Hello,

We sell small gadgets for cars and would like you to design a companion robot for the dashboard. It is a robot head with an animated face, wearing a see-through racing helmet with a visor. It pulls faces as the car speeds up, brakes and turns. It also makes sounds, and the owner controls it by tapping the top of its head with the helmet on. We expect to sell 50,000 a year as a middle-priced gift.

It must fit within 60 mm wide, 70 mm deep and 55 mm high, visor included. We are aiming for 45 g and cannot accept more than 60 g. The driver should be able to read the face from 0.8 m. It stands on a flat patch of dashboard 35 mm across, without drilling, and works from -20 to 70 °C.

The helmet is also sold separately, so it must come off and go on by hand, with a pull below 15 N. Neither it nor the raised visor may move when the road shakes the robot at 5 g. The owner can lower the visor in front of the animated picture.

Without a cable it should run for five hours; allow 0.17 W on average. It charges at 5 V from an ordinary USB-C lead, with a grip of up to 12.35 x 6.5 mm, and the helmet stays on while it charges. We ship by sea and store for months, so there must be a way to switch it off completely.

We assemble and test in our own plant. Our regular suppliers cover sheet metal, turned parts, circuit boards, rubber, die casting, plastics moulding, printing, converted tapes and foams, and packaging.

Please send us a proposal with your reasoning.

Kind regards

## Design

## What the dashboard asks of it

The 5 g shake sets the holding forces. Helmet and visor together weigh about 20 g, so the helmet must resist 0.020 x 9.81 x 5 = 1.0 N, yet let go below 15 N. The visor weighs about 0.8 g with its middle some 11 mm from the hinge. With gravity added, that is 0.0008 x 9.81 x 6 x 11 = 0.5 N mm.

Five hours at 0.17 W is 0.85 Wh. A 250 mAh cell at 3.7 V holds 0.925 Wh, or 5.4 h.

At 0.8 m, an eye drawn 5 mm high spans 5/800 rad, or 21 arc minutes. Good sight resolves detail of about 1, so a small display is enough.

## Two units: a core and its helmet

The helmet is sold alone, so everything electrical goes into a closed core that works without it. The core is a bullet of 43.7 mm diameter and 44.6 mm height with a flat face. The helmet slides over it from above and stops on its crown.

| Choice | Taken | Alternative | Why the alternative loses |
|---|---|---|---|
| Display | 0.96 inch OLED, 21.7 x 10.9 mm lit | 1.3 inch OLED, glass 34.5 mm wide | It needs a frame about 37 mm wide and a helmet about 56 mm across. That fits, but adds grams to a design already over its aim, and 1.8 times the lit area draws more from the cell |
| Core's split | Front and rear halves | One dome closed by a floor | The face's surround stands 2.1 mm out of the flat face, so it must enter from behind, not from below |
| Boards | Upright board behind the display, flat board at the floor | One upright board | Its back is at y = -9.2 and the USB wall at y = 21.2, 30 mm away |
| Helmet's hold | Two sprung tongues in the core's wall | Magnets | They add pieces and show through the clear wall |

## A helmet that comes off but does not rattle

The bore leaves 0.2 mm a side. Core and helmet are both PC, so heat hardly changes that gap.

Each tongue is 4 mm wide and 1.2 mm thick, with its ridge about 9 mm from the root. The helmet bends it 0.6 mm in passing. As a straight beam on a stiff root:

- Force: 3 x 2300 x 0.576 x 0.6 / 9.05³ = 3.2 N.
- Stress: 1.5 x 2300 x 1.2 x 0.6 / 9.05² = 30 MPa, about half of PC's yield.

The shell round the root also gives, so I estimate 1.6 N. On 45 degree ramps with friction of 0.35, low for PC on PC, the pair lets go at 2 x 1.6 x 1.35/0.65 = 7 N, or 13 N if the root were stiff.

Seated, each tongue stays bent by 0.3 mm. Its ramp presses on the window's sill and draws the helmet down onto the crown. A pad 0.18 mm proud on the core's foot takes up nearly all of the play at the chin. Two keys in the helmet's rear notch keep the opening in line with the face.

## A visor with no extra pieces

The visor's own pins, 2 mm in diameter and 2 mm long, spring into 2.15 mm holes in the sides of the face opening. A separate hinge rod would cross the face. The cheeks are moulded about 0.3 mm a side too wide, so they rub on the jambs, and a 0.2 mm rib drops into a groove when the visor is up. I estimate 4 N mm to leave that detent, against the 0.5 N mm of shake.

Lugs on the jambs stop the visor after 65 degrees. With the helmet on, the core leaves less than 1 mm beside the hinge eyes, so the 2 mm pins cannot leave their holes.

## Face, boards and power

One bezel carries the lens, display and main board. Its display pocket is 2.1 mm deep: 1.4 mm of glass between two foam frames, each squeezed from 0.5 to 0.35 mm. The lens is tinted so dark that only lit pixels show. The display's 12 mm flex folds under the main board into a socket on its back.

The main board carries the controller, motion sensor and touch detector. The charge board lies on rails over the floor with the USB-C socket, charger and amplifier. The helmet's notch is 16.4 mm wide and the keys leave 13.8 mm between them, so a 12.35 mm grip passes.

The 20 mm speaker fires rearward through five slots. They open 86 mm², 39% of its 222 mm² cone.

The touch foil lies under 2.0 mm of core and 2.0 mm of helmet. With 58 mm² of area, a finger adds about 8.85e-12 x 3 x 58e-6 / 0.004 = 0.385 pF.

## Pieces at 50,000 a year

This volume pays for moulds, so each moulding takes on several jobs.

| Piece | Material | Process and what it asks |
|---|---|---|
| Helmet | PC, clear | Injection moulded; slides for the bore and hinge holes, gate at the thick rear wall |
| Visor | PC, clear | Injection moulded; halves part through the pins' axis |
| Front and rear shell | PC, clear and smoked | Injection moulded; all openings run fore and aft, so no slides |
| Bezel | ABS | Injection moulded, drawn fore and aft |
| Lens | Acrylic | Injection moulded between polished halves |
| Chassis | ABS | Injection moulded; a slide each side for the windows |
| Two boards | FR4, 1.0 mm | Etched, placed, reflowed |
| Dust frame, cushion, cell pad, speaker seal, mounting pad | Foam | Die cut |
| Touch electrode | Copper, tinned | Die cut from 0.1 mm foil |

Bought parts are the display, a protected high-temperature cell with a thermistor, the speaker, sockets, plugs and six 1.7 x 6 mm thread-forming screws.

## Leads, assembly and service

Five leads link the boards, three go to the cell, two to the speaker and one to the foil. The link's leads are about 40 mm long, so they can be plugged in before the charge board enters its rails. The speaker's leads have a loop that lets the rear shell lie beside the core, so you can test the robot before closing it.

1. Fit lens, dust frame, display and cushion to the bezel. Screw on the main board and fold in the flex.
2. Plug in the link, snap on the chassis and slide in the charge board.
3. Stick the foil into the front shell. Lay in the works, connect the foil, and fit the cell.
4. Plug in cell and speaker, and close the rear shell with four screws. They clamp the chassis between the shells' bosses, with 6 - 1.0 - 1.2 = 3.8 mm in the front boss.
5. Stick on the mounting pad, spring the visor into the helmet, and push the helmet on.

For service, the helmet lifts off, the mounting pad, which bridges both shells, is peeled off and later renewed, and the same four screws open the core. A button behind a 1.2 mm hole, covered by the helmet, cuts the cell off until a cable is plugged in.

## Check against the brief

- **Size:** met. 50.4 of 60 mm wide; 59.7 of 70 mm deep with the visor at its farthest; 47.6 of 55 mm high on its pad.
- **Mass:** the 45 g aim is missed. I estimate 51 g, of which the helmet is 19 g. The 60 g limit is met on that estimate. To reach the aim, the helmet needs a thinner, more even wall that sheds 51 - 45 = 6 g but keeps its depth at the hinge pins; its thickness has to be worked out.
- **Reading at 0.8 m:** met for size. More than about 9° off axis, the bezel's window starts to hide the outermost pixels, so the robot must be stuck down facing the driver. That can't help an eye higher than this angle, so the face must be drawn clear of the topmost rows. Brightness behind the dark lens in sunlight is to be tested.
- **Flat patch:** met for the 35 mm patch itself, with a 30 mm pad. The shells' undersides rise by 15 x tan 0.6° = 0.16 mm toward its edge, so it must be pressed on firmly to touch all over. A 15 N pull then puts 15/707 = 0.021 MPa on it; its hold when hot is to be tested. The helmet's rim hangs only 0.95 mm above the dashboard, so the surface round the patch must not rise above that. Please tell us if it does, as the pad must then be thicker.
- **Helmet's pull and 5 g:** it lets go at an estimated 7 N, or 13 N by the beam sum with a stiff root. From its seat it starts to lift at 2 x 0.8 x 1.35/0.65 = 3.3 N, against 1.0 N of shake. Handbooks put PC on PC nearer 0.6, where letting go takes 2 x 1.6 x 1.6/0.4 = 13 N, or 26 N with the stiff root, over the 15 N limit. So the ridges' lower ramps must be gentler, at a slope to be worked out and then tested.
- **Visor at 5 g:** 4 N mm estimated against 0.5; to be tested.
- **Visor before the picture:** met for a level eye, missed for a driver's higher one. Seen level, it covers about z = 9 to 22.1 at the middle, and the lit area runs from 10.9 to 21.9; from a higher eye, some of the top shows. The lowest 6 to 7 mm of the opening stays uncovered. The lugs stop the visor after 65° because at 70° its upper edge, 13 mm ahead of the hinge, would stand 13 x sin 5° = 1.1 mm lower, at 21, and bare the top 0.9 mm of the picture even to a level eye. How much sooner a driver's higher eye needs the stop has to be worked out.
- **Five hours:** 5.4 h by nominal capacity. Converter losses and cold may take only 1 - 0.85/0.925 = 8% of it. At -20 °C a lithium cell loses more, so five hours is missed there: a larger cell or a lower draw has to be worked out. The rest is to be tested.
- **USB-C with helmet on:** met. The 12.35 mm grip has 13.8 mm between the keys, and its top, at 5.23 + 6.5/2 = 8.5 mm, lies under the notch's 9.4 mm.
- **Taps through the helmet, motion response and sound:** provided for; to be tested.
- **Complete switch-off:** provided by the cut-off; the cell's drain over months of storage is to be tested.
- **-20 to 70 °C:** to be tested. The charger works only from 0 to 45 °C, so charging misses the range and waits in a hot or freezing car. Whether that will do is for you to say.
- **Price:** not costed; it needs suppliers' quotes.

Trade-offs I accept, save the relaxing tongues, the loose visor and the helmet's uneven wall, which stay open:

- The tongues stay stressed in a hot car and may relax, which would loosen the helmet. By the beam sum they hold 30 x 0.3/0.6 = 15 MPa for good, so their creep at 70 °C has to be worked out, as has that of the visor's sprung cheeks.
- The helmet's wall grows from 1.4 mm just above the rim to 3.5 mm at the belly, which slows moulding and risks sink.
- With the helmet off, the visor can spring out; it can be put back. A small child could choke on it, so this can't stay: its arms must hold it in the bare helmet too, with a grip to be worked out and pull-tested, which makes it harder to fit.
- The robot is not waterproof.

To be done next, as the model that follows has none of it yet:

1. Settle the tongues' ramps and creep, the visor's grip, and its stop for a driver's higher eye. All hold up release.
2. Lighten the helmet. This holds up its mould and the visor's, whose rear edge follows the forehead.
3. Settle a larger cell or a lower draw for five hours at -20 °C. This holds up the chassis's mould, whose bay fits the cell.

design.py (build123d, millimetres) builds the pieces and their assembly, and ends with product, the parts list, where each made piece names the folder of its shop programs. Its other words: bodies: what moves as one, the first standing still; joins: how the copies of a body hold; joints: a tree, each at 0 in the pose drawn; holds_by: the pair that keeps a setting, or hand, or load; flexible: thin and springy; stops: copies that meet at the end of a range; followers: pushed along until they touch; cables: drawn only; order: each copy with the way it comes from, and how far; show: about six seconds of the product at work; comes_out: pulls right out; limbs: a latch, tab or flap that bends as part of its piece; yearly: how many are made in a year; spec: the ratings, loads, sizes and flows of such a product. Part 1 of 2:

FILE: design.py
"""Car dashboard companion robot: an electronic core with an OLED face, in a clear helmet with a hinged visor."""

import functools
import math

from build123d import *


# The core's pieces and the helmet share one origin, the middle of the core's underside. The face looks to -y.
DRAFT, SHUT_OFF = 0.6, 3.2  # degrees, on plastic and where steel shuts on steel
WALL, RIB_T = 1.2, 0.7
CHAMFER = 0.4  # lead-in of seats and pockets
SMALL_CHAMFER = 0.3  # on pins, pilots and thin edges

# Core: a bullet with a flat face, split across at y = 0
CORE_R = 21.85
CORE_TAPER = 1
SHOULDER_Z = 31
CROWN_Z = 44.6
DOME_FULLNESS = 0.56
FACE_Y = -14.5
FACE_Z = 16.4  # middle of lens and lit area
FOOT_H = 1.5
CHIN_PAD_W, CHIN_PAD_H = 15, 0.18  # on the foot's edge; the catches draw the helmet's chin against it
SEAM = 0.1  # reveal between the shells, whose bosses clamp the chassis
LIP_T, LIP_L, LIP_PLAY = 0.55, 0.6, 0.1
LAND_Z = CROWN_Z - 2  # flat for the touch electrode
NOSE_PLAY = 0.15  # round the bezel's nose in the flat face
VENT_X, VENT_ZS, VENT_D = 16.4, (20.4, 22.7, 25), 1.2  # on both rear quarters
KEY_W, KEY_H, KEY_Y, KEY_Z, KEY_L, KEY_PLAY = 1.2, 6, 22, 4, 2.5, 0.1  # keys in the helmet's notch

# Screws: 1.7 mm, thread-forming
SCREW_D, SCREW_L, SCREW_HEAD_D, SCREW_HEAD_H = 1.7, 6, 3.2, 1.4
PILOT_D, PILOT_FLOOR, CLEAR_D, BOSS_D = 1.45, 0.9, 2.1, 3.6
TUBE_D, TUBE_BORE, TUBE_FLOOR = 5.7, 3.6, 1.0
CASE_SCREW_X, CASE_SCREW_ZS = 17.1, (5.4, 31)
CASE_SCREWS = [(side * CASE_SCREW_X, z) for z in CASE_SCREW_ZS for side in (-1, 1)]
BOARD_SCREWS = [(-8.3, 26.3), (8.3, 26.3)]
BOARD_PINS, BOARD_PIN_D = [(-6.5, 30.6), (11.5, 30.6)], 1.4  # unequal, so that the board fits one way only

# Helmet
HELMET_GAP = 0.2
HELMET_H, HELMET_RIM_R = 46.6, 23.4
HELMET_CURVE = [(HELMET_RIM_R, 0), (26.6, 11), (24.2, 27.5), (28, 40), (18, HELMET_H), (0, HELMET_H)]  # control points (radius, height) of its outline, 50.4 across at the belly
OPENING_W, CHIN_Z, TEMPLE_Z, BROW_Z, OPENING_R, JAMB_Y = 34.2, 2.6, 26.9, 28.8, 0.8, -12
NOTCH_W, NOTCH_H = 16.4, 9.4  # clears a USB-C plug's grip of 12.35 x 6.5
FLARE_W, FLARE_H = 2, 3  # the notch's mouth finds the keys from 6 degrees off
GATE_PAD_D, GATE_PAD_Y, GATE_PAD_Z = 3.6, 25.2, 11.8  # the sprue is cut off flush with it, between notch and grille
MOULD_LINE_Y, MOULD_LINE_D = -16.6, 0.12  # the fine line across the forehead
RIM_FILLET, OPENING_BEVEL, LEAD_IN = 0.4, 0.35, 0.7
HELMET_LIFT = 45

# Catches: a tongue on each rear quarter of the core clicks into a window in the helmet
CATCH_Z, TONGUE_W, TONGUE_XS, TONGUE_SLOT, TONGUE_Y = 11.6, 4, (10.8, 18.3), 1.0, 8
BEAD_BITE, BEAD_W, BEAD_X, BEAD_L, BEAD_SUNK = 0.6, 2.4, 12.3, 2.6, 0.2
CATCH_PRELOAD = 0.3  # drawn as moulded: each window's sill presses the ramp in by this much, which draws the helmet down on the crown
CATCH_WINDOW = (4.6, 1.7)
SILL_Z = CATCH_Z - BEAD_W / 2 + BEAD_SUNK + HELMET_GAP + CATCH_PRELOAD

# Visor, about its own axis: z is square to its lower edge
PIVOT_Y, PIVOT_Z, PIVOT_D, PIVOT_L, PIVOT_PLAY = -15.4, 24.4, 2, 2, 0.15  # the holes lie amid the jambs
VISOR_TILT, VISOR_SWING = 13.5, 65  # shut, it stands before the lit area
VISOR_ROWS = [(-0.5, 16.9, 19.1, 3), (2.5, 16.6, 18.2, 2.9), (5, 15.6, 16.1, 2.7), (7.5, 13.4, 12.9, 2.5), (10, 9.5, 8.6, 2.3)]  # height, half width, length, fullness
VISOR_T, VISOR_EDGE_R = 1.4, 0.5
VISOR_BACK_U, VISOR_BACK_R = 10.1, 25.3  # the rear edge follows the forehead
ARM_X, ARM_T, ARM_L, ARM_ROOT_R, ARM_TIP_R, ARM_BLEND = 15.4, 1.7, 7, 1.35, 0.8, 0.8
EYE_R, EYE_CONE, ARM_RAMP = 1.4, 0.8, (1.3, 1.6)  # eye and arm are cut back beside the core, which then keeps the pins in their holes
VISOR_PRELOAD = 0.3  # drawn as moulded: each cheek is sprung in by this much against its jamb
PIN_X = OPENING_W / 2 + VISOR_PRELOAD
DETENT_H, DETENT_CREST, DETENT_Z, DETENT_US = 0.2, 0.2, 1.2, (1, 2.3)  # a rib on each arm lies in a groove above the hole while the visor is up
LUG_X, LUG_US, LUG_FOOT = 15.8, (2.2, 5.4), 1  # on each jamb; the arm lands on it when the visor is shut

# Face
FULLNESS = 3.4
LENS_W, LENS_H, LENS_T, LENS_CROWN_R, LENS_Y = 25.2, 24.2, 1.5, 200, -15.7
LENS_PLAY, LENS_BEVEL = 0.1, 0.2
NOSE_ROWS = [(-13, 14.5, 13.5), (-13.9, 14.47, 13.48), (-14.8, 14.35, 13.4), (-15.7, 13.95, 13.15), (-16.6, 13.15, 12.65)]  # y, half width, half height
FRAME_W, FRAME_ZS, FRAME_R = 29.2, (2.2, 33), 4
FRAME_Y, POCKET_Y = -13.2, -12.3
CORING_W, CORING_ZS = 12.6, ((5, 8.7), (25.4, 28.4))
LENS_GATE_Z, DIMPLE_D, DIMPLE_H = 6.9, 2.6, 0.5  # room for the scar of the lens's gate
SIGHT_W, SIGHT_H = 22.6, 12  # round the lit area of 21.7 x 10.9

# Display: 0.96 inch OLED panel with a 30-way flex at 0.5 pitch
GLASS_W, GLASS_H, GLASS_T, GLASS_PLAY = 26.7, 19.3, 1.4, 0.15
GLASS_TOP, LEDGE_L = FACE_Z + 7.5, 3.4
FLEX_W, FLEX_T, FLEX_L = 15.5, 0.12, 12  # its length beyond the glass
TAIL_T, TAIL_L = 0.3, 5  # the stiffened end, which stays straight
FOAM_T, FOAM_SQUEEZED, FOAM_R = 0.5, 0.35, 0.8
GLASS_Y = POCKET_Y + FOAM_SQUEEZED
DUST_FRAME, DUST_WINDOW = (26.6, 15.4), (23, 12.2)

# Boards: sockets are given as (x, y, turn) on their board
BOARD_T = 1.0
MAIN_W, MAIN_ZS, MAIN_R = 30, (5, 32.5), 1
MAIN_Y = GLASS_Y + GLASS_T + FOAM_SQUEEZED
MAIN_NOTCH_D = 1.0
DISPLAY_SOCKET, MAIN_LINK, TOUCH_SOCKET = (0, 11, 0), (-8.6, 18.2, 0), (-1, 29.2, 0)
CHARGE_W, CHARGE_Z, CHARGE_R, CHARGE_BACK = 26, 2.6, 20.35, 20
USB_SOCKET, CHARGE_LINK, CELL_SOCKET, SPEAKER_SOCKET = (0, 17.65, 180), (7.2, 4.8, 0), (8.9, 11.2, 0), (-8.9, 10.3, 0)
OFF_BUTTON, PINHOLE_D, PINHOLE_Z = (-9.3, 14.65, 180), 1.2, CHARGE_Z + BOARD_T + 0.7  # pressed with a pin, it cuts the cell off
USB_W, USB_H, USB_L, USB_MOUTH = 8.94, 3.26, 6.8, (8.34, 2.56)  # USB Type-C receptacle
USB_Z, USB_PLAY = CHARGE_Z + BOARD_T + USB_H / 2, 0.25
USB_FLAT_W, USB_WALL_YS = 12.4, (20.15, 21.2)  # the board stops on its inside; a seated plug's grip stands 0.45 off the socket's mouth
SH_PITCH, SH_T, SH_L, SH_NOSE, SH_GRIP = 1.0, 2.9, 4.25, 3, 2.05  # JST SH plugs and sockets
CONTACT_GRIP = 0.04
SH_UPRIGHT_Y, SH_FLAT_Y = 0.45, 1.7  # where the body lies on its pads
FPC_W, FPC_YS, FPC_H, FPC_SLOT_Z, FPC_DEPTH = 18.1, (-4.4, 1.2), 2, 0.7, 3  # Hirose FH12, 30 ways

# Chassis
CHASSIS_W, CHASSIS_ZS, SIDE_T = 30, (2.4, 34.4), 1.5
PLATE_T, EAR_D = 1.2, 4
CUP_D, CUP_H, CUP_PLAY = 5.7, 1.1, 0.1  # the lower ears sit over the front shell's bosses and locate the chassis
TAB_Y, TAB_Z = -12.2, 32.9  # reaches over the main board's upper corner
ARCH_W, ARCH_Z = 23.4, 7.2
TOP_NOTCH_W, TOP_NOTCH_Z = 10, 25.5  # finger room at the touch plug
SIDE_YS = (-6.9, -1.6)
RECESS_ZS, RECESS_D = (24.6, 29.5), 0.4
SLOT_YS, SLOT_ZS = (-4.9, -3.2), (25.1, 27.4)
WINDOW_ZS, FOOT_WINDOW_ZS = (9.8, 14), (3.4, 5.2)
HOOK_Z, HOOK_W, HOOK_T, HOOK_L, HOOK_BARB = 17.4, 3.6, 1.2, 1.7, 0.4
PANEL_ZS, PANEL_X = (15, 24), 15.3  # the raised middle of the side wall
HOOK_PLAY, CHANNEL_W = 0.2, 1.5  # takes laminate of 1.0 +-0.1
BAY_D, SHELF_T, GUIDE_ZS, GUIDE_L = 7, 1.0, (22.5, 26.6), 3
RAIL_GRIP, RAIL_T, RAIL_L, RAIL_PLAY = 0.8, 1.25, 8, 0.15
SLOT_PLAY, END_PLAY = 0.25, 0.1  # of the charge board: in thickness, and to the plate

# Cell, speaker, electrode and pad
CELL_T, CELL_W, CELL_L, CELL_BOARD_L, CELL_PLAY = 6, 20, 26.5, 4.5, 0.5
CELL_Y, CELL_Z = PLATE_T + FOAM_T, ARCH_Z + SHELF_T + 0.1
CELL_PAD = (17, 15)
SPEAKER_D, SPEAKER_H, SPEAKER_RIM, SPEAKER_RIM_H = 20, 4, 1.6, 0.5
SPEAKER_TRAY, SPEAKER_FLOOR, SPEAKER_CUP, SPEAKER_VENT = 2, 14.6, 10, 1.6
SPEAKER_Z, SEAT_Y, SEAT_D, RING_BORE, RING_T, RING_H = 20.3, 17, 17.6, 20.2, 1.0, 1.8
GRILLE_SLOTS, GRILLE_W, GRILLE_PITCH = (10, 14, 15, 14, 10), 1.4, 2.7
FOIL_R, FOIL_T, FOIL_Y = 6.6, 0.1, -0.8
PAD_D, PAD_T = 30, 1.0
LEAD_D, LOOP_R, LOOP_Z = 0.6, 2.5, 28
BIGHT_X, BIGHT_Z = -3, 11.5  # the slack of the link's leads

STAND = PAD_T - 0.05  # the core's underside above the dashboard


def forward(y):
    """Sketch plane across the core at y; it extrudes toward the face."""
    return Plane((0, y, 0), x_dir=(1, 0, 0), z_dir=(0, -1, 0))


def rearward(y):
    """Sketch plane across the core at y; it extrudes toward the back."""
    return Plane((0, y, 0), x_dir=(-1, 0, 0), z_dir=(0, 1, 0))


def rise(run, angle=DRAFT):
    return abs(run) * math.tan(math.radians(angle))


def core_radius(z):
    return CORE_R - z * math.tan(math.radians(CORE_TAPER))


def span(xs, ys, radius=0):
    """A rectangle between two x and two y."""
    wide, high = abs(xs[1] - xs[0]), abs(ys[1] - ys[0])
    with BuildSketch() as sketch:
        with Locations((sum(xs) / 2, sum(ys) / 2)):
            RectangleRounded(wide, high, radius) if radius else Rectangle(wide, high)
    return sketch.sketch


def about(middle, size):
    return middle - size / 2, middle + size / 2


def squircle(a, b, fullness, y=0):
    """A rounded square with bowed sides, of half sizes a and b."""
    turns = [math.radians(t) for t in range(0, 360, 10)]
    reach = [(abs(math.cos(t)) ** fullness + abs(math.sin(t)) ** fullness) ** (-1 / fullness) for t in turns]
    points = [(-a * r * math.sin(t), y + b * r * math.cos(t)) for r, t in zip(reach, turns)]
    edge = Edge.make_spline(points, periodic=True, parameters=list(range(len(points) + 1)))
    return Face(Wire([edge]))


def bullet_section(inset, floor, top_inset=None):
    """Half the upright section of the core, inset from its skin."""
    r0, r1 = core_radius(floor) - inset, core_radius(SHOULDER_Z) - inset
    top = CROWN_Z - (inset if top_inset is None else top_inset)
    with BuildSketch() as section:
        with BuildLine():
            Polyline((0, top), (0, floor), (r0, floor), (r1, SHOULDER_Z))
            handle = DOME_FULLNESS * (top - SHOULDER_Z)
            Bezier((r1, SHOULDER_Z), (core_radius(SHOULDER_Z + handle) - inset, SHOULDER_Z + handle), (DOME_FULLNESS * r1, top), (0, top))
        make_face()
    return section.sketch


@functools.cache
def bullet(inset, floor=-1, top_inset=None):
    """The core as a solid of revolution, inset from its skin."""
    with BuildPart() as solid:
        with BuildSketch(Plane.XZ):
            add(bullet_section(inset, floor, top_inset))
        revolve(axis=Axis.Z)
    return solid.part


def shell_half(inset, start, end):
    """The core between two y, inset from its skin, on a floor that is drafted from the seam."""
    with BuildPart() as half:
        with BuildSketch(Plane.YZ):
            Polygon((start, inset), (end, inset + rise(end - start)), (end, CROWN_Z + 1), (start, CROWN_Z + 1), align=None)
        extrude(amount=CORE_R + 1, both=True)
        add(bullet(inset), mode=Mode.INTERSECT)
    return half.part


def seam_outline(inset):
    with BuildSketch() as outline:
        add(bullet_section(inset, inset))
        mirror(about=Plane.YZ)
    return outline.sketch


def screw_tubes():
    """The rear shell's four bosses, each joined to the side wall over its whole length; the heads' wells hollow them."""
    with BuildPart() as solid:
        with BuildSketch(rearward(PLATE_T)):
            with Locations(*[(x + math.copysign(TUBE_D, x), z) for x, z in CASE_SCREWS]):
                SlotCenterToCenter(2 * TUBE_D, TUBE_D)
        extrude(amount=CORE_R, taper=-DRAFT)
        add(bullet(WALL / 2), mode=Mode.INTERSECT)
    return solid.part


def screw_bosses():
    """The front shell's four bosses stand off the side wall, each tied to it by a thin rib."""
    length, rib_y = -FACE_Y - WALL / 2, -CUP_H - 0.3
    with BuildPart() as solid:
        with BuildSketch(forward(0)):
            with Locations(*CASE_SCREWS):
                Circle(BOSS_D / 2)
        extrude(amount=length, taper=-DRAFT)
        with BuildSketch(forward(rib_y)):
            with Locations(*[(x + math.copysign(BOSS_D, x), z) for x, z in CASE_SCREWS]):
                Rectangle(2 * BOSS_D, RIB_T)
        extrude(amount=length + rib_y, taper=-DRAFT)
        add(bullet(WALL / 2), mode=Mode.INTERSECT)
    return solid.part


def lead_in(plane, outline, size=CHAMFER):
    """What a chamfer takes from the mouth of a hole of that outline, which starts on the plane and runs along its normal."""
    with BuildPart() as funnel:
        with BuildSketch(plane.offset(size)):
            add(outline)
        extrude(amount=-size, taper=-45)
    return funnel.part


def discs(diameter, places):
    with BuildSketch() as sketch:
        with Locations(*places):
            Circle(diameter / 2)
    return sketch.sketch


def pilots(y, length, places):
    """Holes for thread-forming screws, from y forward, with their lead-in."""
    with BuildPart() as holes:
        with BuildSketch(forward(y - SMALL_CHAMFER)):
            add(discs(PILOT_D, places))
        extrude(amount=length - SMALL_CHAMFER, taper=DRAFT)
        add(lead_in(forward(y), discs(PILOT_D, places), SMALL_CHAMFER))
    return holes.part


def beads():
    """The ridges of both catches, with ramps of 45 degrees."""
    tip, root = core_radius(CATCH_Z) + HELMET_GAP + BEAD_BITE, core_radius(CATCH_Z) - BEAD_SUNK
    crest = BEAD_W / 2 - (tip - root)
    with BuildPart() as ridge:
        with BuildSketch(Plane.XZ):
            Polygon((root, CATCH_Z - BEAD_W / 2), (tip, CATCH_Z - crest), (tip, CATCH_Z + crest), (root, CATCH_Z + BEAD_W / 2), align=None)
        revolve(axis=Axis.Z, revolution_arc=90)
        with Locations((BEAD_X, 0, CATCH_Z)):
            Box(BEAD_L, 3 * CORE_R, 2 * BEAD_W, mode=Mode.INTERSECT)
        mirror(about=Plane.YZ)
    return ridge.part


def grille():
    """Sound slots, alike in rear shell and helmet"""
    with BuildSketch() as slots:
        for row, length in enumerate(GRILLE_SLOTS):
            with Locations((0, SPEAKER_Z + (row - len(GRILLE_SLOTS) // 2) * GRILLE_PITCH)):
                SlotOverall(length, GRILLE_W)
    return slots.sketch


# Helmet and visor


@functools.cache
def helmet_body():
    with BuildPart() as body:
        with BuildSketch(Plane.XZ):
            with BuildLine():
                Bezier(*HELMET_CURVE)
                Polyline(HELMET_CURVE[-1], (0, 0), HELMET_CURVE[0])
            make_face()
        revolve(axis=Axis.Z)
    return body.part


def helmet_room():
    """The bore, with its lead-in; its crown is the depth stop."""
    mouth = CORE_R + HELMET_GAP + 0.5
    with BuildPart() as room:
        add(bullet(-HELMET_GAP, top_inset=0))
        with Locations((0, 0, -0.2)):
            Cone(mouth, mouth - LEAD_IN, LEAD_IN, align=(Align.CENTER, Align.CENTER, Align.MIN))
    return room.part


def face_opening():
    x = OPENING_W / 2
    with BuildPart() as opening:
        with BuildSketch(forward(JAMB_Y)) as outline:
            with BuildLine():
                Polyline((-x, TEMPLE_Z), (-x, CHIN_Z), (x, CHIN_Z), (x, TEMPLE_Z))
                ThreePointArc((x, TEMPLE_Z), (0, BROW_Z), (-x, TEMPLE_Z))
            make_face()
            fillet(outline.vertices(), OPENING_R)
        extrude(amount=15, taper=-DRAFT)
    return opening.part


def detent(x, us, foot):
    """A rib with flanks of 45 degrees on the face at x, above the visor's axis and between two distances ahead of it."""
    with BuildPart() as rib:
        with BuildSketch(forward(-us[0])):
            root = DETENT_CREST / 2 + DETENT_H
            half = [(x - foot, root), (x, root), (x + DETENT_H, DETENT_CREST / 2)]
            Polygon(*[(u, DETENT_Z - v) for u, v in half], *[(u, DETENT_Z + v) for u, v in reversed(half)], align=None)
        extrude(amount=us[1] - us[0])
    return rib.part


def arm_edge(u):
    """The point of the arm's lower edge at u ahead of the axis, as (y, z) in the helmet with the visor shut."""
    v, angle = ARM_ROOT_R - (ARM_ROOT_R - ARM_TIP_R) * u / ARM_L, math.radians(VISOR_SWING - VISOR_TILT)
    return PIVOT_Y - u * math.cos(angle) + v * math.sin(angle), PIVOT_Z - u * math.sin(angle) - v * math.cos(angle)


def stop_lugs():
    top, toe = (arm_edge(u) for u in LUG_US)
    heel, draft = toe[1] - LUG_FOOT, rise(JAMB_Y - toe[0])
    with BuildPart() as lugs:
        with BuildSketch(Plane.YZ.offset(LUG_X)):
            Polygon((JAMB_Y, top[1] + draft), top, toe, (toe[0], heel), (JAMB_Y, heel - draft), align=None)
        extrude(amount=OPENING_W / 2 + 0.2 - LUG_X)
        add(helmet_room(), mode=Mode.SUBTRACT)
        mirror(about=Plane.YZ)
    return lugs.part


def mould_line():
    """A fine step across the forehead, down to the height of the brow."""
    with BuildPart() as line:
        with BuildSketch(forward(MOULD_LINE_Y)):
            add(span(about(0, 2 * HELMET_H), (BROW_Z, HELMET_H)))
        extrude(amount=1)
        skin = section(helmet_body(), forward(MOULD_LINE_Y - MOULD_LINE_D), mode=Mode.PRIVATE)
        extrude(skin, amount=1, both=True, mode=Mode.SUBTRACT)
    return line.part


def pivot_holes():
    """Holes for the visor's pins, right through the jambs"""
    with BuildPart() as holes:
        with BuildSketch(Plane.YZ.offset(OPENING_W / 2 - 1)):
            with Locations((PIVOT_Y, PIVOT_Z)):
                Circle((PIVOT_D + PIVOT_PLAY) / 2)
        extrude(amount=30)
        mirror(about=Plane.YZ)
    return holes.part


def make_helmet():
    with BuildPart() as helmet:
        add(helmet_body())
        fillet(helmet.edges().filter_by(GeomType.CIRCLE).sort_by(Axis.Z)[0], RIM_FILLET)
        add(helmet_room(), mode=Mode.SUBTRACT)
        add(face_opening(), mode=Mode.SUBTRACT)
        chamfer(helmet.faces().sort_by(SortBy.AREA)[-1].inner_wires()[0].edges(), OPENING_BEVEL)
        add(pivot_holes(), mode=Mode.SUBTRACT)
        groove = detent(OPENING_W / 2 + rise(PIVOT_Y - JAMB_Y), (DETENT_US[0] - 0.1, 2 * DETENT_US[1]), DETENT_H).translate((0, PIVOT_Y, PIVOT_Z))
        add([groove, groove.mirror(Plane.YZ)], mode=Mode.SUBTRACT)
        add(stop_lugs())
        add(mould_line(), mode=Mode.SUBTRACT)
        with BuildSketch(forward(GATE_PAD_Y)):
            add(discs(GATE_PAD_D, [(0, GATE_PAD_Z)]))
        extrude(amount=1)
        with BuildSketch(rearward(15)):
            add(grille())
            add(span(about(0, NOTCH_W), (-3, NOTCH_H), 2))
            Polygon((NOTCH_W / 2, FLARE_H), (-NOTCH_W / 2, FLARE_H), (-NOTCH_W / 2 - 2 * FLARE_W, -FLARE_H), (NOTCH_W / 2 + 2 * FLARE_W, -FLARE_H), align=None)
            with Locations(*[(side * BEAD_X, SILL_Z + CATCH_WINDOW[1] / 2) for side in (-1, 1)]):
                SlotOverall(*CATCH_WINDOW)
        extrude(amount=12, taper=-DRAFT, mode=Mode.SUBTRACT)
    return helmet.part


@functools.cache
def visor_dome(wall=0):
    """The dome that the visor is a slice of; with a wall, the room under it."""
    sections = []
    for k, (z, a, b, fullness) in enumerate(VISOR_ROWS):
        low, high = VISOR_ROWS[max(k - 1, 0)], VISOR_ROWS[min(k + 1, len(VISOR_ROWS) - 1)]
        thick_a, thick_b = (wall * math.hypot(1, (high[i] - low[i]) / (high[0] - low[0])) for i in (1, 2))
        below = 0.3 if wall and k == 0 else 0
        sections.append(Plane.XY.offset(z - below) * squircle(a - thick_a, b - thick_b, fullness))
    with BuildPart() as dome:
        loft(sections)
    return dome.part


def forehead():
    """What the helmet takes out of the visor's dome; its rounded foot blends the rear edge into the arms."""
    with BuildPart() as cut:
        with Locations((0, VISOR_BACK_R - VISOR_BACK_U, ARM_ROOT_R - 0.05)):
            Cylinder(VISOR_BACK_R, 15, align=(Align.CENTER, Align.CENTER, Align.MIN))
        fillet(cut.edges().sort_by(Axis.Z)[0], ARM_BLEND)
        with Locations((0, -ARM_RAMP[1] - 0.5, 0)):
            Box(2 * VISOR_BACK_R, VISOR_BACK_R, 2 * ARM_L, align=(Align.CENTER, Align.MIN, Align.CENTER))
    return cut.part


def visor_arms():
    outer, (ramp_x, ramp_u) = ARM_X + ARM_T, ARM_RAMP
    with BuildPart() as arms:
        with BuildSketch(Plane.YZ.offset(ARM_X)):
            with BuildLine():
                Polyline((-ARM_L, -ARM_TIP_R), (0, -ARM_ROOT_R), (0, ARM_ROOT_R), (-ARM_L + ARM_TIP_R, ARM_ROOT_R))
                Spline((-ARM_L + ARM_TIP_R, ARM_ROOT_R), (-ARM_L - ARM_TIP_R, 0), tangents=((-1, 0), (0, -1)))
                RadiusArc((-ARM_L - ARM_TIP_R, 0), (-ARM_L, -ARM_TIP_R), -ARM_TIP_R)
            make_face()
        extrude(amount=ARM_T)
        with BuildSketch():
            Polygon((ARM_X, 0), (ARM_X, -ramp_u), (ARM_X + ramp_x, 0), align=None)
        extrude(amount=EYE_R, both=True, mode=Mode.SUBTRACT)
        with BuildSketch():  # eye, cheek and pin
            r, end = PIVOT_D / 2, PIN_X + PIVOT_L
            Polygon((outer - EYE_CONE, 0), (end, 0), (end, r - SMALL_CHAMFER), (end - SMALL_CHAMFER, r), (PIN_X, r), (PIN_X, EYE_R), (outer, EYE_R), (outer - EYE_CONE, EYE_R - EYE_CONE), align=None)
        revolve(axis=Axis.X)
        add(detent(PIN_X, DETENT_US, PIN_X - outer + CHAMFER).rotate(Axis.X, VISOR_TILT))
        mirror(about=Plane.YZ)
    return arms.part


def make_visor():
    with BuildPart() as visor:
        add(visor_dome())
        add(visor_dome(VISOR_T), mode=Mode.SUBTRACT)
        fillet(visor.faces().sort_by(Axis.Z)[0].edges(), VISOR_EDGE_R)
        add(forehead(), mode=Mode.SUBTRACT)
        add(visor_arms())
    return visor.part


# Shells of the core


def make_front_shell():
    with BuildPart() as shell:
        add(shell_half(0, 0, -CORE_R - 1))
        with BuildSketch(Plane.YZ):  # chin pad
            Polygon((FACE_Y, rise(FACE_Y)), (-CORE_R - 1, rise(CORE_R + 1)), (-CORE_R - 1, 2 * FOOT_H), (FACE_Y, 2 * FOOT_H), align=None)
        add(extrude(amount=CHIN_PAD_W / 2, both=True, mode=Mode.PRIVATE) & bullet(-CHIN_PAD_H))
        with BuildSketch(Plane.YZ):  # the flat face, over a foot that fills the helmet's chin
            Polygon((FACE_Y, FOOT_H), (-CORE_R - 1, FOOT_H - rise(CORE_R + 1 + FACE_Y)), (-CORE_R - 1, CROWN_Z), (FACE_Y, CROWN_Z), align=None)
        extrude(amount=CORE_R, both=True, mode=Mode.SUBTRACT)
        with BuildSketch(rearward(0)):  # lip
            add(seam_outline(WALL - LIP_T))
            add(seam_outline(WALL), mode=Mode.SUBTRACT)
        extrude(amount=LIP_L)
        chamfer(shell.faces().sort_by(Axis.Y)[-1].outer_wire().edges(), SMALL_CHAMFER)
        add(shell_half(WALL, 0, FACE_Y + WALL) - electrode_land(), mode=Mode.SUBTRACT)
        add(screw_bosses())
        add(pilots(0, -FACE_Y - PILOT_FLOOR, CASE_SCREWS) & bullet(PILOT_FLOOR), mode=Mode.SUBTRACT)
        with BuildSketch(forward(FACE_Y + WALL)):
            add(squircle(NOSE_ROWS[0][1] + NOSE_PLAY, NOSE_ROWS[0][2] + NOSE_PLAY, FULLNESS, FACE_Z))
        extrude(amount=WALL, mode=Mode.SUBTRACT)
    return shell.part


def electrode_land():
    with BuildPart() as land:
        with Locations(Location((0, 0, LAND_Z), (DRAFT, 0, 0))):
            Box(CORE_R, CORE_R, 2, align=(Align.CENTER, Align.CENTER, Align.MIN))
    return land.part


def screw_wells(width=TUBE_BORE, floor=TUBE_FLOOR):
    """The heads' wells, open to the side so that no feather edge is left."""
    with BuildPart() as bores:
        with BuildSketch(rearward(PLATE_T + floor)):
            with Locations(*[(x + math.copysign(width, x), z) for x, z in CASE_SCREWS]):
                SlotCenterToCenter(2 * width, width)
        extrude(amount=CORE_R, taper=-DRAFT)
    return bores.part


def tongue_slots():
    tip, root = TONGUE_XS
    with BuildPart() as slots:
        with BuildSketch(rearward(TONGUE_Y)):
            add(span((tip - TONGUE_SLOT, root), about(CATCH_Z, TONGUE_W + 2 * TONGUE_SLOT), TONGUE_SLOT / 4))
            add(span((tip, root + 1), about(CATCH_Z, TONGUE_W), TONGUE_SLOT / 4), mode=Mode.SUBTRACT)
        extrude(amount=CORE_R - TONGUE_Y)
        mirror(about=Plane.YZ)
    return slots.part


def speaker_ring():
    with BuildPart() as ring:
        with BuildSketch(rearward(SEAT_Y - RING_H)):
            with Locations((0, SPEAKER_Z)):
                Circle(RING_BORE / 2 + RING_T)
        extrude(amount=CORE_R - SEAT_Y + RING_H, taper=-DRAFT)
        with BuildSketch(rearward(SEAT_Y - RING_H)):
            with Locations((0, SPEAKER_Z)):
                Circle(RING_BORE / 2)
        extrude(amount=RING_H, mode=Mode.SUBTRACT)
        add(lead_in(rearward(SEAT_Y - RING_H), discs(RING_BORE, [(0, SPEAKER_Z)])), mode=Mode.SUBTRACT)
        with BuildSketch(rearward(SEAT_Y)):
            with Locations((0, SPEAKER_Z)):
                Circle(SEAT_D / 2)
        extrude(amount=CORE_R - SEAT_Y + 1, taper=DRAFT, mode=Mode.SUBTRACT)
        add(bullet(WALL / 2), mode=Mode.INTERSECT)
    return ring.part


def usb_opening():
    """For a USB Type-C receptacle"""
    with BuildSketch() as opening:
        with Locations((0, USB_Z)):
            SlotOverall(USB_W + 2 * USB_PLAY, USB_H + 2 * USB_PLAY)
    return opening.sketch


def make_rear_shell():
    with BuildPart() as shell:
        add(shell_half(0, SEAM, CORE_R + 1))
        with BuildSketch(forward(KEY_Y)):  # keys
            with Locations(*[(side * ((NOTCH_W - KEY_W) / 2 - KEY_PLAY), KEY_Z) for side in (-1, 1)]):
                SlotOverall(KEY_H, KEY_W, rotation=90)
        extrude(amount=KEY_L)
        add(shell_half(WALL, SEAM, CORE_R), mode=Mode.SUBTRACT)
        with BuildSketch(rearward(0)):  # rebate for the lip
            add(seam_outline(WALL - LIP_T - LIP_PLAY))
        extrude(amount=LIP_L + LIP_PLAY, mode=Mode.SUBTRACT)
        add(screw_tubes())
        add(screw_wells(), mode=Mode.SUBTRACT)
        with BuildSketch(rearward(PLATE_T)):
            with Locations(*CASE_SCREWS):
                Circle(CLEAR_D / 2)
        extrude(amount=TUBE_FLOOR, mode=Mode.SUBTRACT)
        add(speaker_ring())
        with BuildSketch(rearward(USB_WALL_YS[0])):
            add(span(about(0, USB_FLAT_W), (WALL, NOTCH_H)))
        add(extrude(amount=WALL, mode=Mode.PRIVATE) & bullet(WALL / 3))
        with BuildSketch(rearward(SEAT_Y)):
            add(grille())
            add(usb_opening())
            add(discs(PINHOLE_D, [(-OFF_BUTTON[0], PINHOLE_Z)]))
        extrude(amount=6, mode=Mode.SUBTRACT)
        add(lead_in(rearward(USB_WALL_YS[0] - CHAMFER), usb_opening(), 2 * CHAMFER), mode=Mode.SUBTRACT)
        with BuildSketch(rearward(USB_WALL_YS[1])):  # the plug's grip comes up to this flat
            add(span(about(0, USB_FLAT_W), (-1, NOTCH_H)))
        extrude(amount=1, mode=Mode.SUBTRACT)
        with BuildSketch(rearward(8)):
            with Locations(*[(side * VENT_X, z) for side in (-1, 1) for z in VENT_ZS]):
                Circle(VENT_D / 2)
        extrude(amount=8, mode=Mode.SUBTRACT)
        add(tongue_slots(), mode=Mode.SUBTRACT)
        add(beads())
    return shell.part


# Face


@functools.cache
def nose():
    with BuildPart() as solid:
        loft([forward(y) * squircle(a, b, FULLNESS, FACE_Z) for y, a, b in NOSE_ROWS])
    return solid.part


def bezel_coring():
    """Pockets that keep the wall behind the lens even, and the pilots of the board's screws."""
    with BuildPart() as pockets:
        with BuildSketch(forward(POCKET_Y)):
            for zs in CORING_ZS:
                add(span(about(0, CORING_W), zs, 1))
        extrude(amount=POCKET_Y - LENS_Y - WALL, taper=1)
        add(pilots(MAIN_Y, MAIN_Y - LENS_Y, BOARD_SCREWS))
    return pockets.part


def make_bezel():
    glass_zs = (GLASS_TOP - GLASS_H - GLASS_PLAY, GLASS_TOP + GLASS_PLAY + 0.1)
    pocket_xs = about(0, GLASS_W + 2 * GLASS_PLAY)
    with BuildPart() as bezel:
        with BuildSketch(rearward(FRAME_Y)) as frame:
            add(span(about(0, FRAME_W), FRAME_ZS))
            fillet(frame.vertices().group_by(Axis.Y)[-1], FRAME_R)
            fillet(frame.vertices().group_by(Axis.Y)[0], 1)
        extrude(amount=MAIN_Y - FRAME_Y)
        add(nose())
        with BuildSketch(forward(LENS_Y)):
            add(squircle(LENS_W / 2 + LENS_PLAY, LENS_H / 2 + LENS_PLAY, FULLNESS, FACE_Z))
        extrude(amount=2, mode=Mode.SUBTRACT)
        with BuildSketch(rearward(LENS_Y)):
            with Locations((0, LENS_GATE_Z)):
                Circle(DIMPLE_D / 2)
        extrude(amount=DIMPLE_H, taper=10, mode=Mode.SUBTRACT)
        with BuildSketch(rearward(POCKET_Y)):  # display pocket, open below for the flex
            add(span(pocket_xs, glass_zs))
            add(span(about(0, FLEX_W + 2), (0, FACE_Z)))
            add(span(about(0, CORING_W), CORING_ZS[1], 1))
        extrude(amount=3, mode=Mode.SUBTRACT)
        add(lead_in(forward(MAIN_Y), span(pocket_xs, glass_zs)), mode=Mode.SUBTRACT)
        add(bezel_coring(), mode=Mode.SUBTRACT)
        with BuildSketch(forward(POCKET_Y)):
            add(span(about(0, SIGHT_W), about(FACE_Z, SIGHT_H), 0.8))
        extrude(amount=POCKET_Y - LENS_Y, taper=-3, mode=Mode.SUBTRACT)
        with BuildSketch(forward(MAIN_Y)):  # room for the chassis's hooks
            with Locations((-FRAME_W / 2, HOOK_Z), (FRAME_W / 2, HOOK_Z)):
                Rectangle(4, HOOK_W + 0.6)
        extrude(amount=MAIN_Y - POCKET_Y, mode=Mode.SUBTRACT)
        with BuildSketch(forward(MAIN_Y)):
            with Locations(*BOARD_PINS):
                Circle(BOARD_PIN_D / 2)
        extrude(amount=-BOARD_T - 0.5)
        chamfer(bezel.edges().group_by(Axis.Y)[-1], SMALL_CHAMFER)
    return bezel.part


def make_lens():
    """Tinted so dark that only the lit pixels show through it."""
    with BuildPart() as lens:
        extrude(squircle(LENS_W / 2, LENS_H / 2, FULLNESS), amount=LENS_T + 1)
        with BuildSketch(Plane.XZ):  # the crown
            with BuildLine():
                crown = CenterArc((0, LENS_T - LENS_CROWN_R), LENS_CROWN_R, 85, 5)
                Polyline(crown @ 1, (0, -1), ((crown @ 0).X, -1), crown @ 0)
            make_face()
        revolve(axis=Axis.Z, mode=Mode.INTERSECT)
        chamfer(lens.faces().sort_by(Axis.Z)[-1].outer_wire().edges(), LENS_BEVEL)
        chamfer(lens.faces().sort_by(Axis.Z)[0].edges(), SMALL_CHAMFER)  # leads it into its seat
    return lens.part


# Chassis


def side_windows(reach):
    """The recess with its slot and the windows of the chassis's right wall, reaching out to x = reach."""
    with BuildPart() as windows:
        with BuildSketch(Plane.YZ.offset(CHASSIS_W / 2 - RECESS_D)):
            add(span(SIDE_YS, RECESS_ZS))
        extrude(amount=reach - CHASSIS_W / 2 + RECESS_D)
        with BuildSketch(Plane.YZ.offset(CHASSIS_W / 2 - SIDE_T - 0.1)):
            add(span(SLOT_YS, SLOT_ZS))
            add(span(SIDE_YS, WINDOW_ZS))
            add(span(SIDE_YS, FOOT_WINDOW_ZS))
        extrude(amount=reach - CHASSIS_W / 2 + SIDE_T + 0.1)
    return windows.part


def hook_channel():
    """The window behind each hook, through which the mould forms its barb."""
    outer, start = PANEL_X - HOOK_T, MAIN_Y - HOOK_PLAY
    with BuildPart() as channel:
        for y in (start, PLATE_T):
            lean = rise(y - start, SHUT_OFF)
            with BuildSketch(forward(y)):
                add(span((outer - CHANNEL_W - lean, outer + rise(y - start)), about(HOOK_Z, HOOK_W + 0.2 + 2 * lean)))
        loft()
        mirror(about=Plane.YZ)
    return channel.part


def make_chassis():
    x, board_back = CHASSIS_W / 2, MAIN_Y + BOARD_T
    bay, rail = CELL_W / 2 + CELL_PLAY, CHARGE_W / 2
    slot = span((0, rail + RAIL_PLAY), about(CHARGE_Z + BOARD_T / 2, BOARD_T + SLOT_PLAY))
    with BuildPart() as chassis:  # the right half, then its mirror image
        with BuildSketch(forward(PLATE_T)):
            add(span((0, x), CHASSIS_ZS))
            add(span((x, PANEL_X), PANEL_ZS))
            add(span((rail - RAIL_GRIP, rail + WALL), (CHARGE_Z - RAIL_T, CHASSIS_ZS[0])))
            for z, size in zip(CASE_SCREW_ZS, (CUP_D, EAR_D)):  # ears, clamped between the shells' bosses
                add(span((x, CASE_SCREW_X), about(z, size)))
                with Locations((CASE_SCREW_X, z)):
                    Circle(size / 2)
                    Circle(CLEAR_D / 2, mode=Mode.SUBTRACT)
            add(span(about(0, ARCH_W), (-ARCH_Z, ARCH_Z), 1), mode=Mode.SUBTRACT)
            add(span(about(0, TOP_NOTCH_W), (TOP_NOTCH_Z, CROWN_Z), 2), mode=Mode.SUBTRACT)
        extrude(amount=PLATE_T)
        with BuildSketch(forward(0)):  # side wall, which bears on the main board
            add(span((x - SIDE_T, x), CHASSIS_ZS))
            add(span((x, PANEL_X), PANEL_ZS))
        extrude(amount=-board_back, taper=DRAFT)
        with BuildSketch(forward(board_back)):  # tab
            add(span((x - SIDE_T + rise(board_back), x - rise(board_back)), (TAB_Z, CHASSIS_ZS[1] - rise(board_back))))
        extrude(amount=board_back - TAB_Y, taper=SHUT_OFF)
        cup = discs(BOSS_D + 2 * CUP_PLAY, [(CASE_SCREW_X, CASE_SCREW_ZS[0])])
        with BuildSketch(forward(0)):
            add(discs(CUP_D, [(CASE_SCREW_X, CASE_SCREW_ZS[0])]))
            add(cup, mode=Mode.SUBTRACT)
        extrude(amount=CUP_H)
        add(lead_in(rearward(-CUP_H), mirror(cup, Plane.YZ, mode=Mode.PRIVATE)), mode=Mode.SUBTRACT)
        with BuildSketch(Plane.XY.offset(HOOK_Z)):  # hook over the main board's edge
            inner, outer, catch = PANEL_X - HOOK_T, PANEL_X - rise(board_back), MAIN_Y - HOOK_PLAY
            Polygon((inner, board_back), (inner, catch), (inner - HOOK_BARB - 0.1, catch), (inner - HOOK_BARB - 0.1, catch - 0.4), (inner + 0.2, MAIN_Y - HOOK_L), (outer, MAIN_Y - HOOK_L), (outer, board_back), align=None)
        extrude(amount=HOOK_W / 2, both=True)
        with BuildSketch(forward(PLATE_T)):  # wall of the cell's bay
            add(span((bay, bay + WALL), (ARCH_Z, CHASSIS_ZS[1])))
        extrude(amount=-BAY_D, taper=DRAFT)
        with BuildSketch(forward(PLATE_T + BAY_D)):  # guide that leads the cell in
            add(span((bay + rise(BAY_D), bay + WALL - rise(BAY_D)), GUIDE_ZS))
        extrude(amount=-GUIDE_L, taper=DRAFT)
        with BuildSketch(forward(PLATE_T)):  # rail for the charge board
            add(span((rail - RAIL_GRIP, rail + WALL), (CHARGE_Z - RAIL_T, CHARGE_Z + BOARD_T + RAIL_T)))
            add(slot, mode=Mode.SUBTRACT)
        extrude(amount=-RAIL_L, taper=DRAFT)
        add(lead_in(forward(PLATE_T + RAIL_L), slot), mode=Mode.SUBTRACT)
        add(side_windows(x + 1), mode=Mode.SUBTRACT)
        mirror(about=Plane.YZ)
        with BuildSketch(forward(PLATE_T)):  # shelf between the cell and the charge board
            add(span(about(0, 2 * bay + WALL), (ARCH_Z, ARCH_Z + SHELF_T)))
        extrude(amount=-BAY_D, taper=DRAFT)
        add(hook_channel(), mode=Mode.SUBTRACT)
    return chassis.part


# Boards, bare. The main board's x runs to the robot's -x and its y upward; the charge board lies as the core does.


def make_main_board():
    with BuildPart() as board:
        with BuildSketch():
            add(span(about(0, MAIN_W), MAIN_ZS, MAIN_R))
            with Locations((-MAIN_W / 2, HOOK_Z), (MAIN_W / 2, HOOK_Z)):
                RectangleRounded(2 * MAIN_NOTCH_D, HOOK_W + 1.2, 0.5, mode=Mode.SUBTRACT)
            with Locations(*[(-x, z) for x, z in BOARD_SCREWS]):
                Circle(CLEAR_D / 2, mode=Mode.SUBTRACT)
            with Locations(*[(-x, z) for x, z in BOARD_PINS]):
                Circle(BOARD_PIN_D / 2 + 0.15, mode=Mode.SUBTRACT)
        extrude(amount=BOARD_T)
    return board.part


def make_charge_board():
    with BuildPart() as board:
        with BuildSketch():
            add(span(about(0, CHARGE_W), (PLATE_T + END_PLAY, CHARGE_BACK), 0.5))
            Circle(CHARGE_R, mode=Mode.INTERSECT)
        extrude(amount=BOARD_T)
    return board.part


# Die-cut pieces


def die_cut(size, window=None, thickness=FOAM_T):
    with BuildPart() as piece:
        with BuildSketch():
            RectangleRounded(*size, FOAM_R)
            if window:
                RectangleRounded(*window, FOAM_R, mode=Mode.SUBTRACT)
        extrude(amount=thickness)
    return piece.part


def make_dust_frame():
    """A second one is the cushion behind the glass, so that both are squeezed alike."""
    return die_cut(DUST_FRAME, DUST_WINDOW)


def make_cell_pad():
    return die_cut(CELL_PAD)


def make_speaker_seal():
    with BuildPart() as seal:
        with BuildSketch():
            Circle(SPEAKER_D / 2)
            Circle(SPEAKER_D / 2 - SPEAKER_RIM, mode=Mode.SUBTRACT)
        extrude(amount=FOAM_T)
    return seal.part


def make_mounting_pad():
    with BuildPart() as pad:
        with BuildSketch():
            Circle(PAD_D / 2)
        extrude(amount=PAD_T)
    return pad.part


def make_touch_electrode():
    with BuildPart() as foil:
        with BuildSketch() as outline:
            Circle(FOIL_R)
            add(span(about(0, 3 * FOIL_R), (FOIL_Y, FOIL_R + 1)), mode=Mode.SUBTRACT)
            fillet(outline.vertices(), FOAM_R)
        extrude(amount=FOIL_T)
    return foil.part


# Bought pieces


def make_screw():
    with BuildPart() as screw:
        with BuildSketch(Plane.XZ):
            r, head = SCREW_D / 2, SCREW_HEAD_D / 2
            with BuildLine():
                Polyline((head - 0.6, SCREW_HEAD_H), (0, SCREW_HEAD_H), (0, -SCREW_L), (0.15, -SCREW_L), (r, 1.4 - SCREW_L), (r, 0), (head, 0), (head, SCREW_HEAD_H - 0.6))
                RadiusArc((head, SCREW_HEAD_H - 0.6), (head - 0.6, SCREW_HEAD_H), -0.6)
            make_face()
        revolve(axis=Axis.Z)
        with BuildSketch(Plane.XY.offset(SCREW_HEAD_H)):  # cross recess
            Rectangle(1.8, 0.4)
            Rectangle(0.4, 1.8)
        extrude(amount=-0.8, mode=Mode.SUBTRACT)
    return screw.part


def make_display():
    """The glass, back on z = 0, top edge on y = 0; the cover glass is shorter and leaves a ledge for the driver."""
    with BuildPart() as glass:
        extrude(span(about(0, GLASS_W), (-GLASS_H, 0)), amount=GLASS_T)
        with Locations((0, -GLASS_H, 0)):
            Box(GLASS_W, LEDGE_L, GLASS_T / 2, align=(Align.CENTER, Align.MIN, Align.MIN), mode=Mode.SUBTRACT)
    return glass.part


def make_display_flex():
    """In the glass's coordinates: from the ledge, round the main board's lower edge, into its socket, with its contacts toward the board."""
    start, end = GLASS_T / 2 - FLEX_T, -FOAM_SQUEEZED - BOARD_T - FPC_SLOT_Z + TAIL_T / 2
    tip, bend = DISPLAY_SOCKET[1] + FPC_YS[0] + FPC_DEPTH - GLASS_TOP, math.pi * (start - end + FLEX_T) / 2
    fold = (tip - GLASS_H + bend - FLEX_L) / 2
    with BuildPart() as flex:
        with BuildSketch(Plane.YZ):
            with BuildLine():
                for out in (0, FLEX_T):
                    Line((1.5 - GLASS_H, start + out), (fold, start + out))
                    ThreePointArc((fold, start + out), (fold - (start - end) / 2 - out, (start + end) / 2), (fold, end - out))
                    Line((fold, end - out), (tip, end - out))
                Line((1.5 - GLASS_H, start), (1.5 - GLASS_H, start + FLEX_T))
                Line((tip, end), (tip, end - FLEX_T))
            make_face()
            add(span((tip - TAIL_L, tip), (end - TAIL_T, end)))
        extrude(amount=FLEX_W / 2, both=True)
    return flex.part


def make_display_socket():
    with BuildPart() as socket:
        extrude(span(about(0, FPC_W), FPC_YS), amount=FPC_H)
        with Locations((0, FPC_YS[0], FPC_SLOT_Z)):
            Box(FLEX_W, FPC_DEPTH, TAIL_T - CONTACT_GRIP, align=(Align.CENTER, Align.MIN, Align.CENTER), mode=Mode.SUBTRACT)
    return socket.part


def make_usb_socket():
    with BuildPart() as socket:
        with BuildSketch(Plane.XZ.offset(-USB_L / 2)):
            with Locations((0, USB_H / 2)):
                RectangleRounded(USB_W, USB_H, 1.5)
        extrude(amount=USB_L)
        with BuildSketch(Plane.XZ.offset(USB_L / 2)):
            with Locations((0, USB_H / 2)):
                RectangleRounded(*USB_MOUTH, 1.2)
        extrude(amount=-6.2, mode=Mode.SUBTRACT)
        with Locations((0, USB_L / 2, USB_H / 2)):  # tongue
            Box(6.7, 5.1, 0.7, align=(Align.CENTER, Align.MAX, Align.CENTER))
    return socket.part


def plug_nose(ways, less=0):
    """Section of a plug's nose, with the rib that keys it."""
    with BuildSketch() as section:
        Rectangle(ways * SH_PITCH + 1 - less, 1.7 - less)
        with Locations((0, 0.85)):
            Rectangle(ways * SH_PITCH - 0.6, 0.6)
    return section.sketch


def make_socket(ways):
    """Mouth on z = 0, open upward."""
    with BuildPart() as socket:
        Box(ways * SH_PITCH + 2, SH_T, SH_L, align=(Align.CENTER, Align.CENTER, Align.MAX))
        extrude(plug_nose(ways, CONTACT_GRIP), amount=-SH_NOSE, mode=Mode.SUBTRACT)
    return socket.part


def make_plug(ways):
    with BuildPart() as plug:
        Box(ways * SH_PITCH + 2, SH_T - 0.1, SH_GRIP, align=(Align.CENTER, Align.CENTER, Align.MIN))
        extrude(plug_nose(ways), amount=-SH_NOSE)
    return plug.part


def make_cell():
    """Lower face on z = 0, foot on y = 0."""
    with BuildPart() as cell:
        extrude(span(about(0, CELL_W), (0, CELL_L - CELL_BOARD_L)), amount=CELL_T)
        fillet(cell.edges().filter_by(Axis.Y), 0.3 * CELL_T)  # the seams are folded up along the sides
        fillet(cell.faces().sort_by(Axis.Y)[0].edges(), 0.12 * CELL_T)
    return cell.part


def make_cell_protection():
    with BuildPart() as board:
        with Locations((0, CELL_L - CELL_BOARD_L / 2, CELL_T / 2)):
            Box(CELL_W - 1.5, CELL_BOARD_L, 3.6)
        fillet(board.faces().sort_by(Axis.Y)[-1].edges(), 0.5)
    return board.part


def make_speaker_basket():
    a, b, g = SPEAKER_D / 2 - SPEAKER_RIM - 0.8, SPEAKER_FLOOR / 2, -SPEAKER_RIM_H
    with BuildPart() as basket:
        with BuildSketch(Plane.XZ):  # 0.5 mm sheet, pressed to a tray with a flat rim
            with BuildLine():
                Polyline((0, -SPEAKER_TRAY), (b, -SPEAKER_TRAY), (a, g), (SPEAKER_D / 2, g), (SPEAKER_D / 2, g - 0.5), (a + 0.5, g - 0.5), (b + 0.4, -SPEAKER_TRAY - 0.5), (0, -SPEAKER_TRAY - 0.5), close=True)
            make_face()
        revolve(axis=Axis.Z)
        with PolarLocations((SPEAKER_CUP + SPEAKER_FLOOR) / 4, 6):
            Cylinder(SPEAKER_VENT / 2, 100, mode=Mode.SUBTRACT)
        with Locations((0, 0, -SPEAKER_H)):
            Cylinder(SPEAKER_CUP / 2, SPEAKER_H - SPEAKER_TRAY, align=(Align.CENTER, Align.CENTER, Align.MIN))  # the magnet in its cup
        fillet(basket.edges().group_by(Axis.Z)[0], 0.5)
    return basket.part


def make_speaker_cone():
    a, g, c = SPEAKER_D / 2 - SPEAKER_RIM, -SPEAKER_RIM_H, SPEAKER_CUP * 0.36
    roll, low = 0.07 * SPEAKER_D, -SPEAKER_TRAY + 0.6
    with BuildPart() as cone:
        with BuildSketch(Plane.XZ):  # rim, roll, cone and dome
            with BuildLine():
                for up in (0, 0.25):
                    Line((a - 0.02, g + up), (a - 0.8, g + up))
                    ThreePointArc((a - 0.8, g + up), (a - 0.8 - roll / 2, g + up + 0.1 * roll), (a - 0.8 - roll, g + up))
                    Line((a - 0.8 - roll, g + up), (c, low + up))
                    ThreePointArc((c, low + up), (c / 2, low + up + 0.19 * c), (0, low + up + 0.25 * c))
                Line((a - 0.02, g), (a - 0.02, g + 0.25))
                Line((0, low + 0.25 * c), (0, low + 0.25 * c + 0.25))
            make_face()
        revolve(axis=Axis.Z)
    return cone.part


def make_speaker_rim():
    with BuildPart() as rim:
        Cylinder(SPEAKER_D / 2, SPEAKER_RIM_H, align=(Align.CENTER, Align.CENTER, Align.MAX))
        Cylinder(SPEAKER_D / 2 - SPEAKER_RIM, SPEAKER_RIM_H, align=(Align.CENTER, Align.CENTER, Align.MAX), mode=Mode.SUBTRACT)
    return rim.part


def make_speaker_terminals():
    wide, y = (SPEAKER_FLOOR - SPEAKER_CUP) / 2 - 0.6, -(SPEAKER_FLOOR + SPEAKER_CUP) / 4
    with BuildPart() as terminals:
        with Locations((0, y, -SPEAKER_TRAY - 0.5)):
            Box(SPEAKER_CUP * 0.38, wide, 0.6, align=(Align.CENTER, Align.CENTER, Align.MAX))
        with Locations((-1, y, -SPEAKER_TRAY - 1.1), (1, y, -SPEAKER_TRAY - 1.1)):
            Cylinder(wide * 0.4, 0.2, align=(Align.CENTER, Align.CENTER, Align.MAX))  # solder
    return terminals.part


# Where things stand
CORE = Pos(0, 0, STAND)
ON_MAIN = CORE * rearward(MAIN_Y).location

ON_CHARGE = CORE * Pos(0, 0, CHARGE_Z)
AT_GLASS = CORE * forward(GLASS_Y + GLASS_T).location * Pos(0, GLASS_TOP)
AT_CELL = CORE * rearward(CELL_Y).location * Pos(0, CELL_Z)
AT_SPEAKER = CORE * rearward(SEAT_Y - FOAM_T).location * Pos(0, SPEAKER_Z)
AT_FOIL = CORE * Pos(0, 0, LAND_Z) * Rot(DRAFT, 0, 0) * Pos(0, 0, -FOIL_T)


def placed(board, socket):
    return board * Pos(socket[0], socket[1], BOARD_T) * Rot(0, 0, socket[2])


def upright(board, socket):
    return placed(board, socket) * Pos(0, SH_UPRIGHT_Y, SH_L)


AT_MAIN_LINK, AT_TOUCH = upright(ON_MAIN, MAIN_LINK), upright(ON_MAIN, TOUCH_SOCKET)
AT_CELL_PLUG, AT_SPEAKER_PLUG = upright(ON_CHARGE, CELL_SOCKET), upright(ON_CHARGE, SPEAKER_SOCKET)
AT_CHARGE_LINK = placed(ON_CHARGE, CHARGE_LINK) * Pos(0, SH_FLAT_Y - SH_L, SH_T / 2) * Rot(90, 0, 0)

if __name__ == "__main__":
    screw = make_screw()
    sockets, plugs = ({ways: make(ways) for ways in (2, 3, 5)} for make in (make_socket, make_plug))
    assembly = Compound(children=[
        CORE * make_front_shell(),  # Front shell-1
        CORE * make_rear_shell(),  # Rear shell-1
        CORE * make_helmet(),  # Helmet-1
        CORE * Pos(0, PIVOT_Y, PIVOT_Z) * Rot(-VISOR_TILT, 0, 0) * make_visor(),  # Visor-1
        CORE * make_bezel(),  # Bezel-1
        CORE * forward(LENS_Y).location * Pos(0, FACE_Z) * make_lens(),  # Lens-1
        CORE * make_chassis(),  # Chassis-1
        CORE * rearward(POCKET_Y).location * Pos(0, FACE_Z) * make_dust_frame(),  # Dust frame-1
        AT_GLASS * make_display(),  # Display-1
        AT_GLASS * make_display_flex(),  # Display flex-1
        CORE * forward(MAIN_Y).location * Pos(0, FACE_Z) * make_dust_frame(),  # Display cushion-1
        ON_MAIN * make_main_board(),  # Main board-1
        placed(ON_MAIN, DISPLAY_SOCKET) * make_display_socket(),  # Display socket-1
        AT_MAIN_LINK * sockets[5],  # Main link socket-1
        AT_MAIN_LINK * plugs[5],  # Link plug-1
        AT_TOUCH * sockets[2],  # Touch socket-1
        AT_TOUCH * plugs[2],  # Touch plug-1
        AT_FOIL * make_touch_electrode(),  # Touch electrode-1
        ON_CHARGE * make_charge_board(),  # Charge board-1
        placed(ON_CHARGE, USB_SOCKET) * make_usb_socket(),  # USB-C socket-1
        AT_CHARGE_LINK * make_socket(5),  # Charge link socket-1
        AT_CHARGE_LINK * plugs[5],  # Link plug-2
        AT_CELL_PLUG * sockets[3],  # Cell socket-1
        AT_CELL_PLUG * plugs[3],  # Cell plug-1
        AT_SPEAKER_PLUG * make_socket(2),  # Speaker socket-1
        AT_SPEAKER_PLUG * make_plug(2),  # Speaker plug-1
        CORE * rearward(PLATE_T).location * Pos(0, CELL_Z + 2 + CELL_PAD[1] / 2) * make_cell_pad(),  # Cell pad-1
        AT_CELL * make_cell(),  # Cell-1
        AT_CELL * make_cell_protection(),  # Cell protection-1
        AT_SPEAKER * make_speaker_seal(),  # Speaker seal-1
        AT_SPEAKER * make_speaker_basket(),  # Speaker basket-1
        AT_SPEAKER * make_speaker_cone(),  # Speaker cone-1
        AT_SPEAKER * make_speaker_rim(),  # Speaker rim-1
        AT_SPEAKER * make_speaker_terminals(),  # Speaker terminals-1
        *[CORE * rearward(MAIN_Y + BOARD_T).location * Pos(-x, z) * screw for x, z in BOARD_SCREWS],  # Screw
        *[CORE * rearward(PLATE_T + TUBE_FLOOR).location * Pos(-x, z) * screw for x, z in CASE_SCREWS],  # Screw
        Location() * make_mounting_pad(),  # Mounting pad-1
    ])


def point(place, x=0, y=0, z=0):
    return [round(v, 3) for v in (place * Pos(x, y, z)).position]


def lead(finish, *stations):
    return {"d": LEAD_D, "finish": f"{finish} plastic", "through": [["core", at, way] for at, way in stations]}


UP, DOWN, BACK, FRONT, ACROSS = [0, 0, 1], [0, 0, -1], [0, 1, 0], [0, -1, 0], [1, 0, 0]


def link_lead(way, finish):
    """About 40 mm long, so that it reaches through the chassis's arch to the charge board while that is still out of its rails."""
    start, end = point(AT_MAIN_LINK, -way * SH_PITCH, 0, SH_GRIP), point(AT_CHARGE_LINK, way * SH_PITCH, 0, SH_GRIP)
    y, z = -2.8 - way * 0.8, BIGHT_Z + STAND
    return lead(finish, (start, BACK), ([start[0], start[1] + 2, start[2] - 2], DOWN), ([start[0] - 4, y, z + LOOP_R], [-1, 0, 0]), ([BIGHT_X, y, z + LOOP_R], [-1, 0, 0]), ([BIGHT_X - LOOP_R, y, z], DOWN),
                ([BIGHT_X, y, z - LOOP_R], ACROSS), ([end[0] - 4, y, z - LOOP_R], ACROSS), ([end[0], end[1] - 2.2, end[2] + 2], DOWN), (end, BACK))


def cell_lead(way, finish):
    start, end = point(AT_CELL, -way * SH_PITCH, CELL_L, CELL_T / 2), point(AT_CELL_PLUG, way * SH_PITCH, 0, SH_GRIP)
    back = CELL_Y + CELL_T + 2
    return lead(finish, (start, UP), ([start[0], (start[1] + back) / 2, start[2] + 2.5], BACK), ([start[0], back, start[2]], DOWN), (end, DOWN))


def speaker_lead(way, finish):
    """With a loop that lets the rear shell lie beside the core while the plug goes in."""
    start = point(AT_SPEAKER_PLUG, way * SH_PITCH / 2, 0, SH_GRIP)
    end = point(AT_SPEAKER, way, -(SPEAKER_FLOOR + SPEAKER_CUP) / 4, -SPEAKER_TRAY - 1.3)
    x, y, bend = SPEAKER_SOCKET[0] + LOOP_R, end[1] - 2.8, LOOP_R - way * SH_PITCH / 2
    return lead(finish, (start, UP), ([x - bend, y, LOOP_Z], UP), ([x, y, LOOP_Z + bend], ACROSS), ([x + bend, y, LOOP_Z], DOWN),
                ([x + bend, y, end[2] + 4], DOWN), ([end[0] - 2, y, end[2] + 0.6 - way * 0.4], ACROSS), (end, BACK))
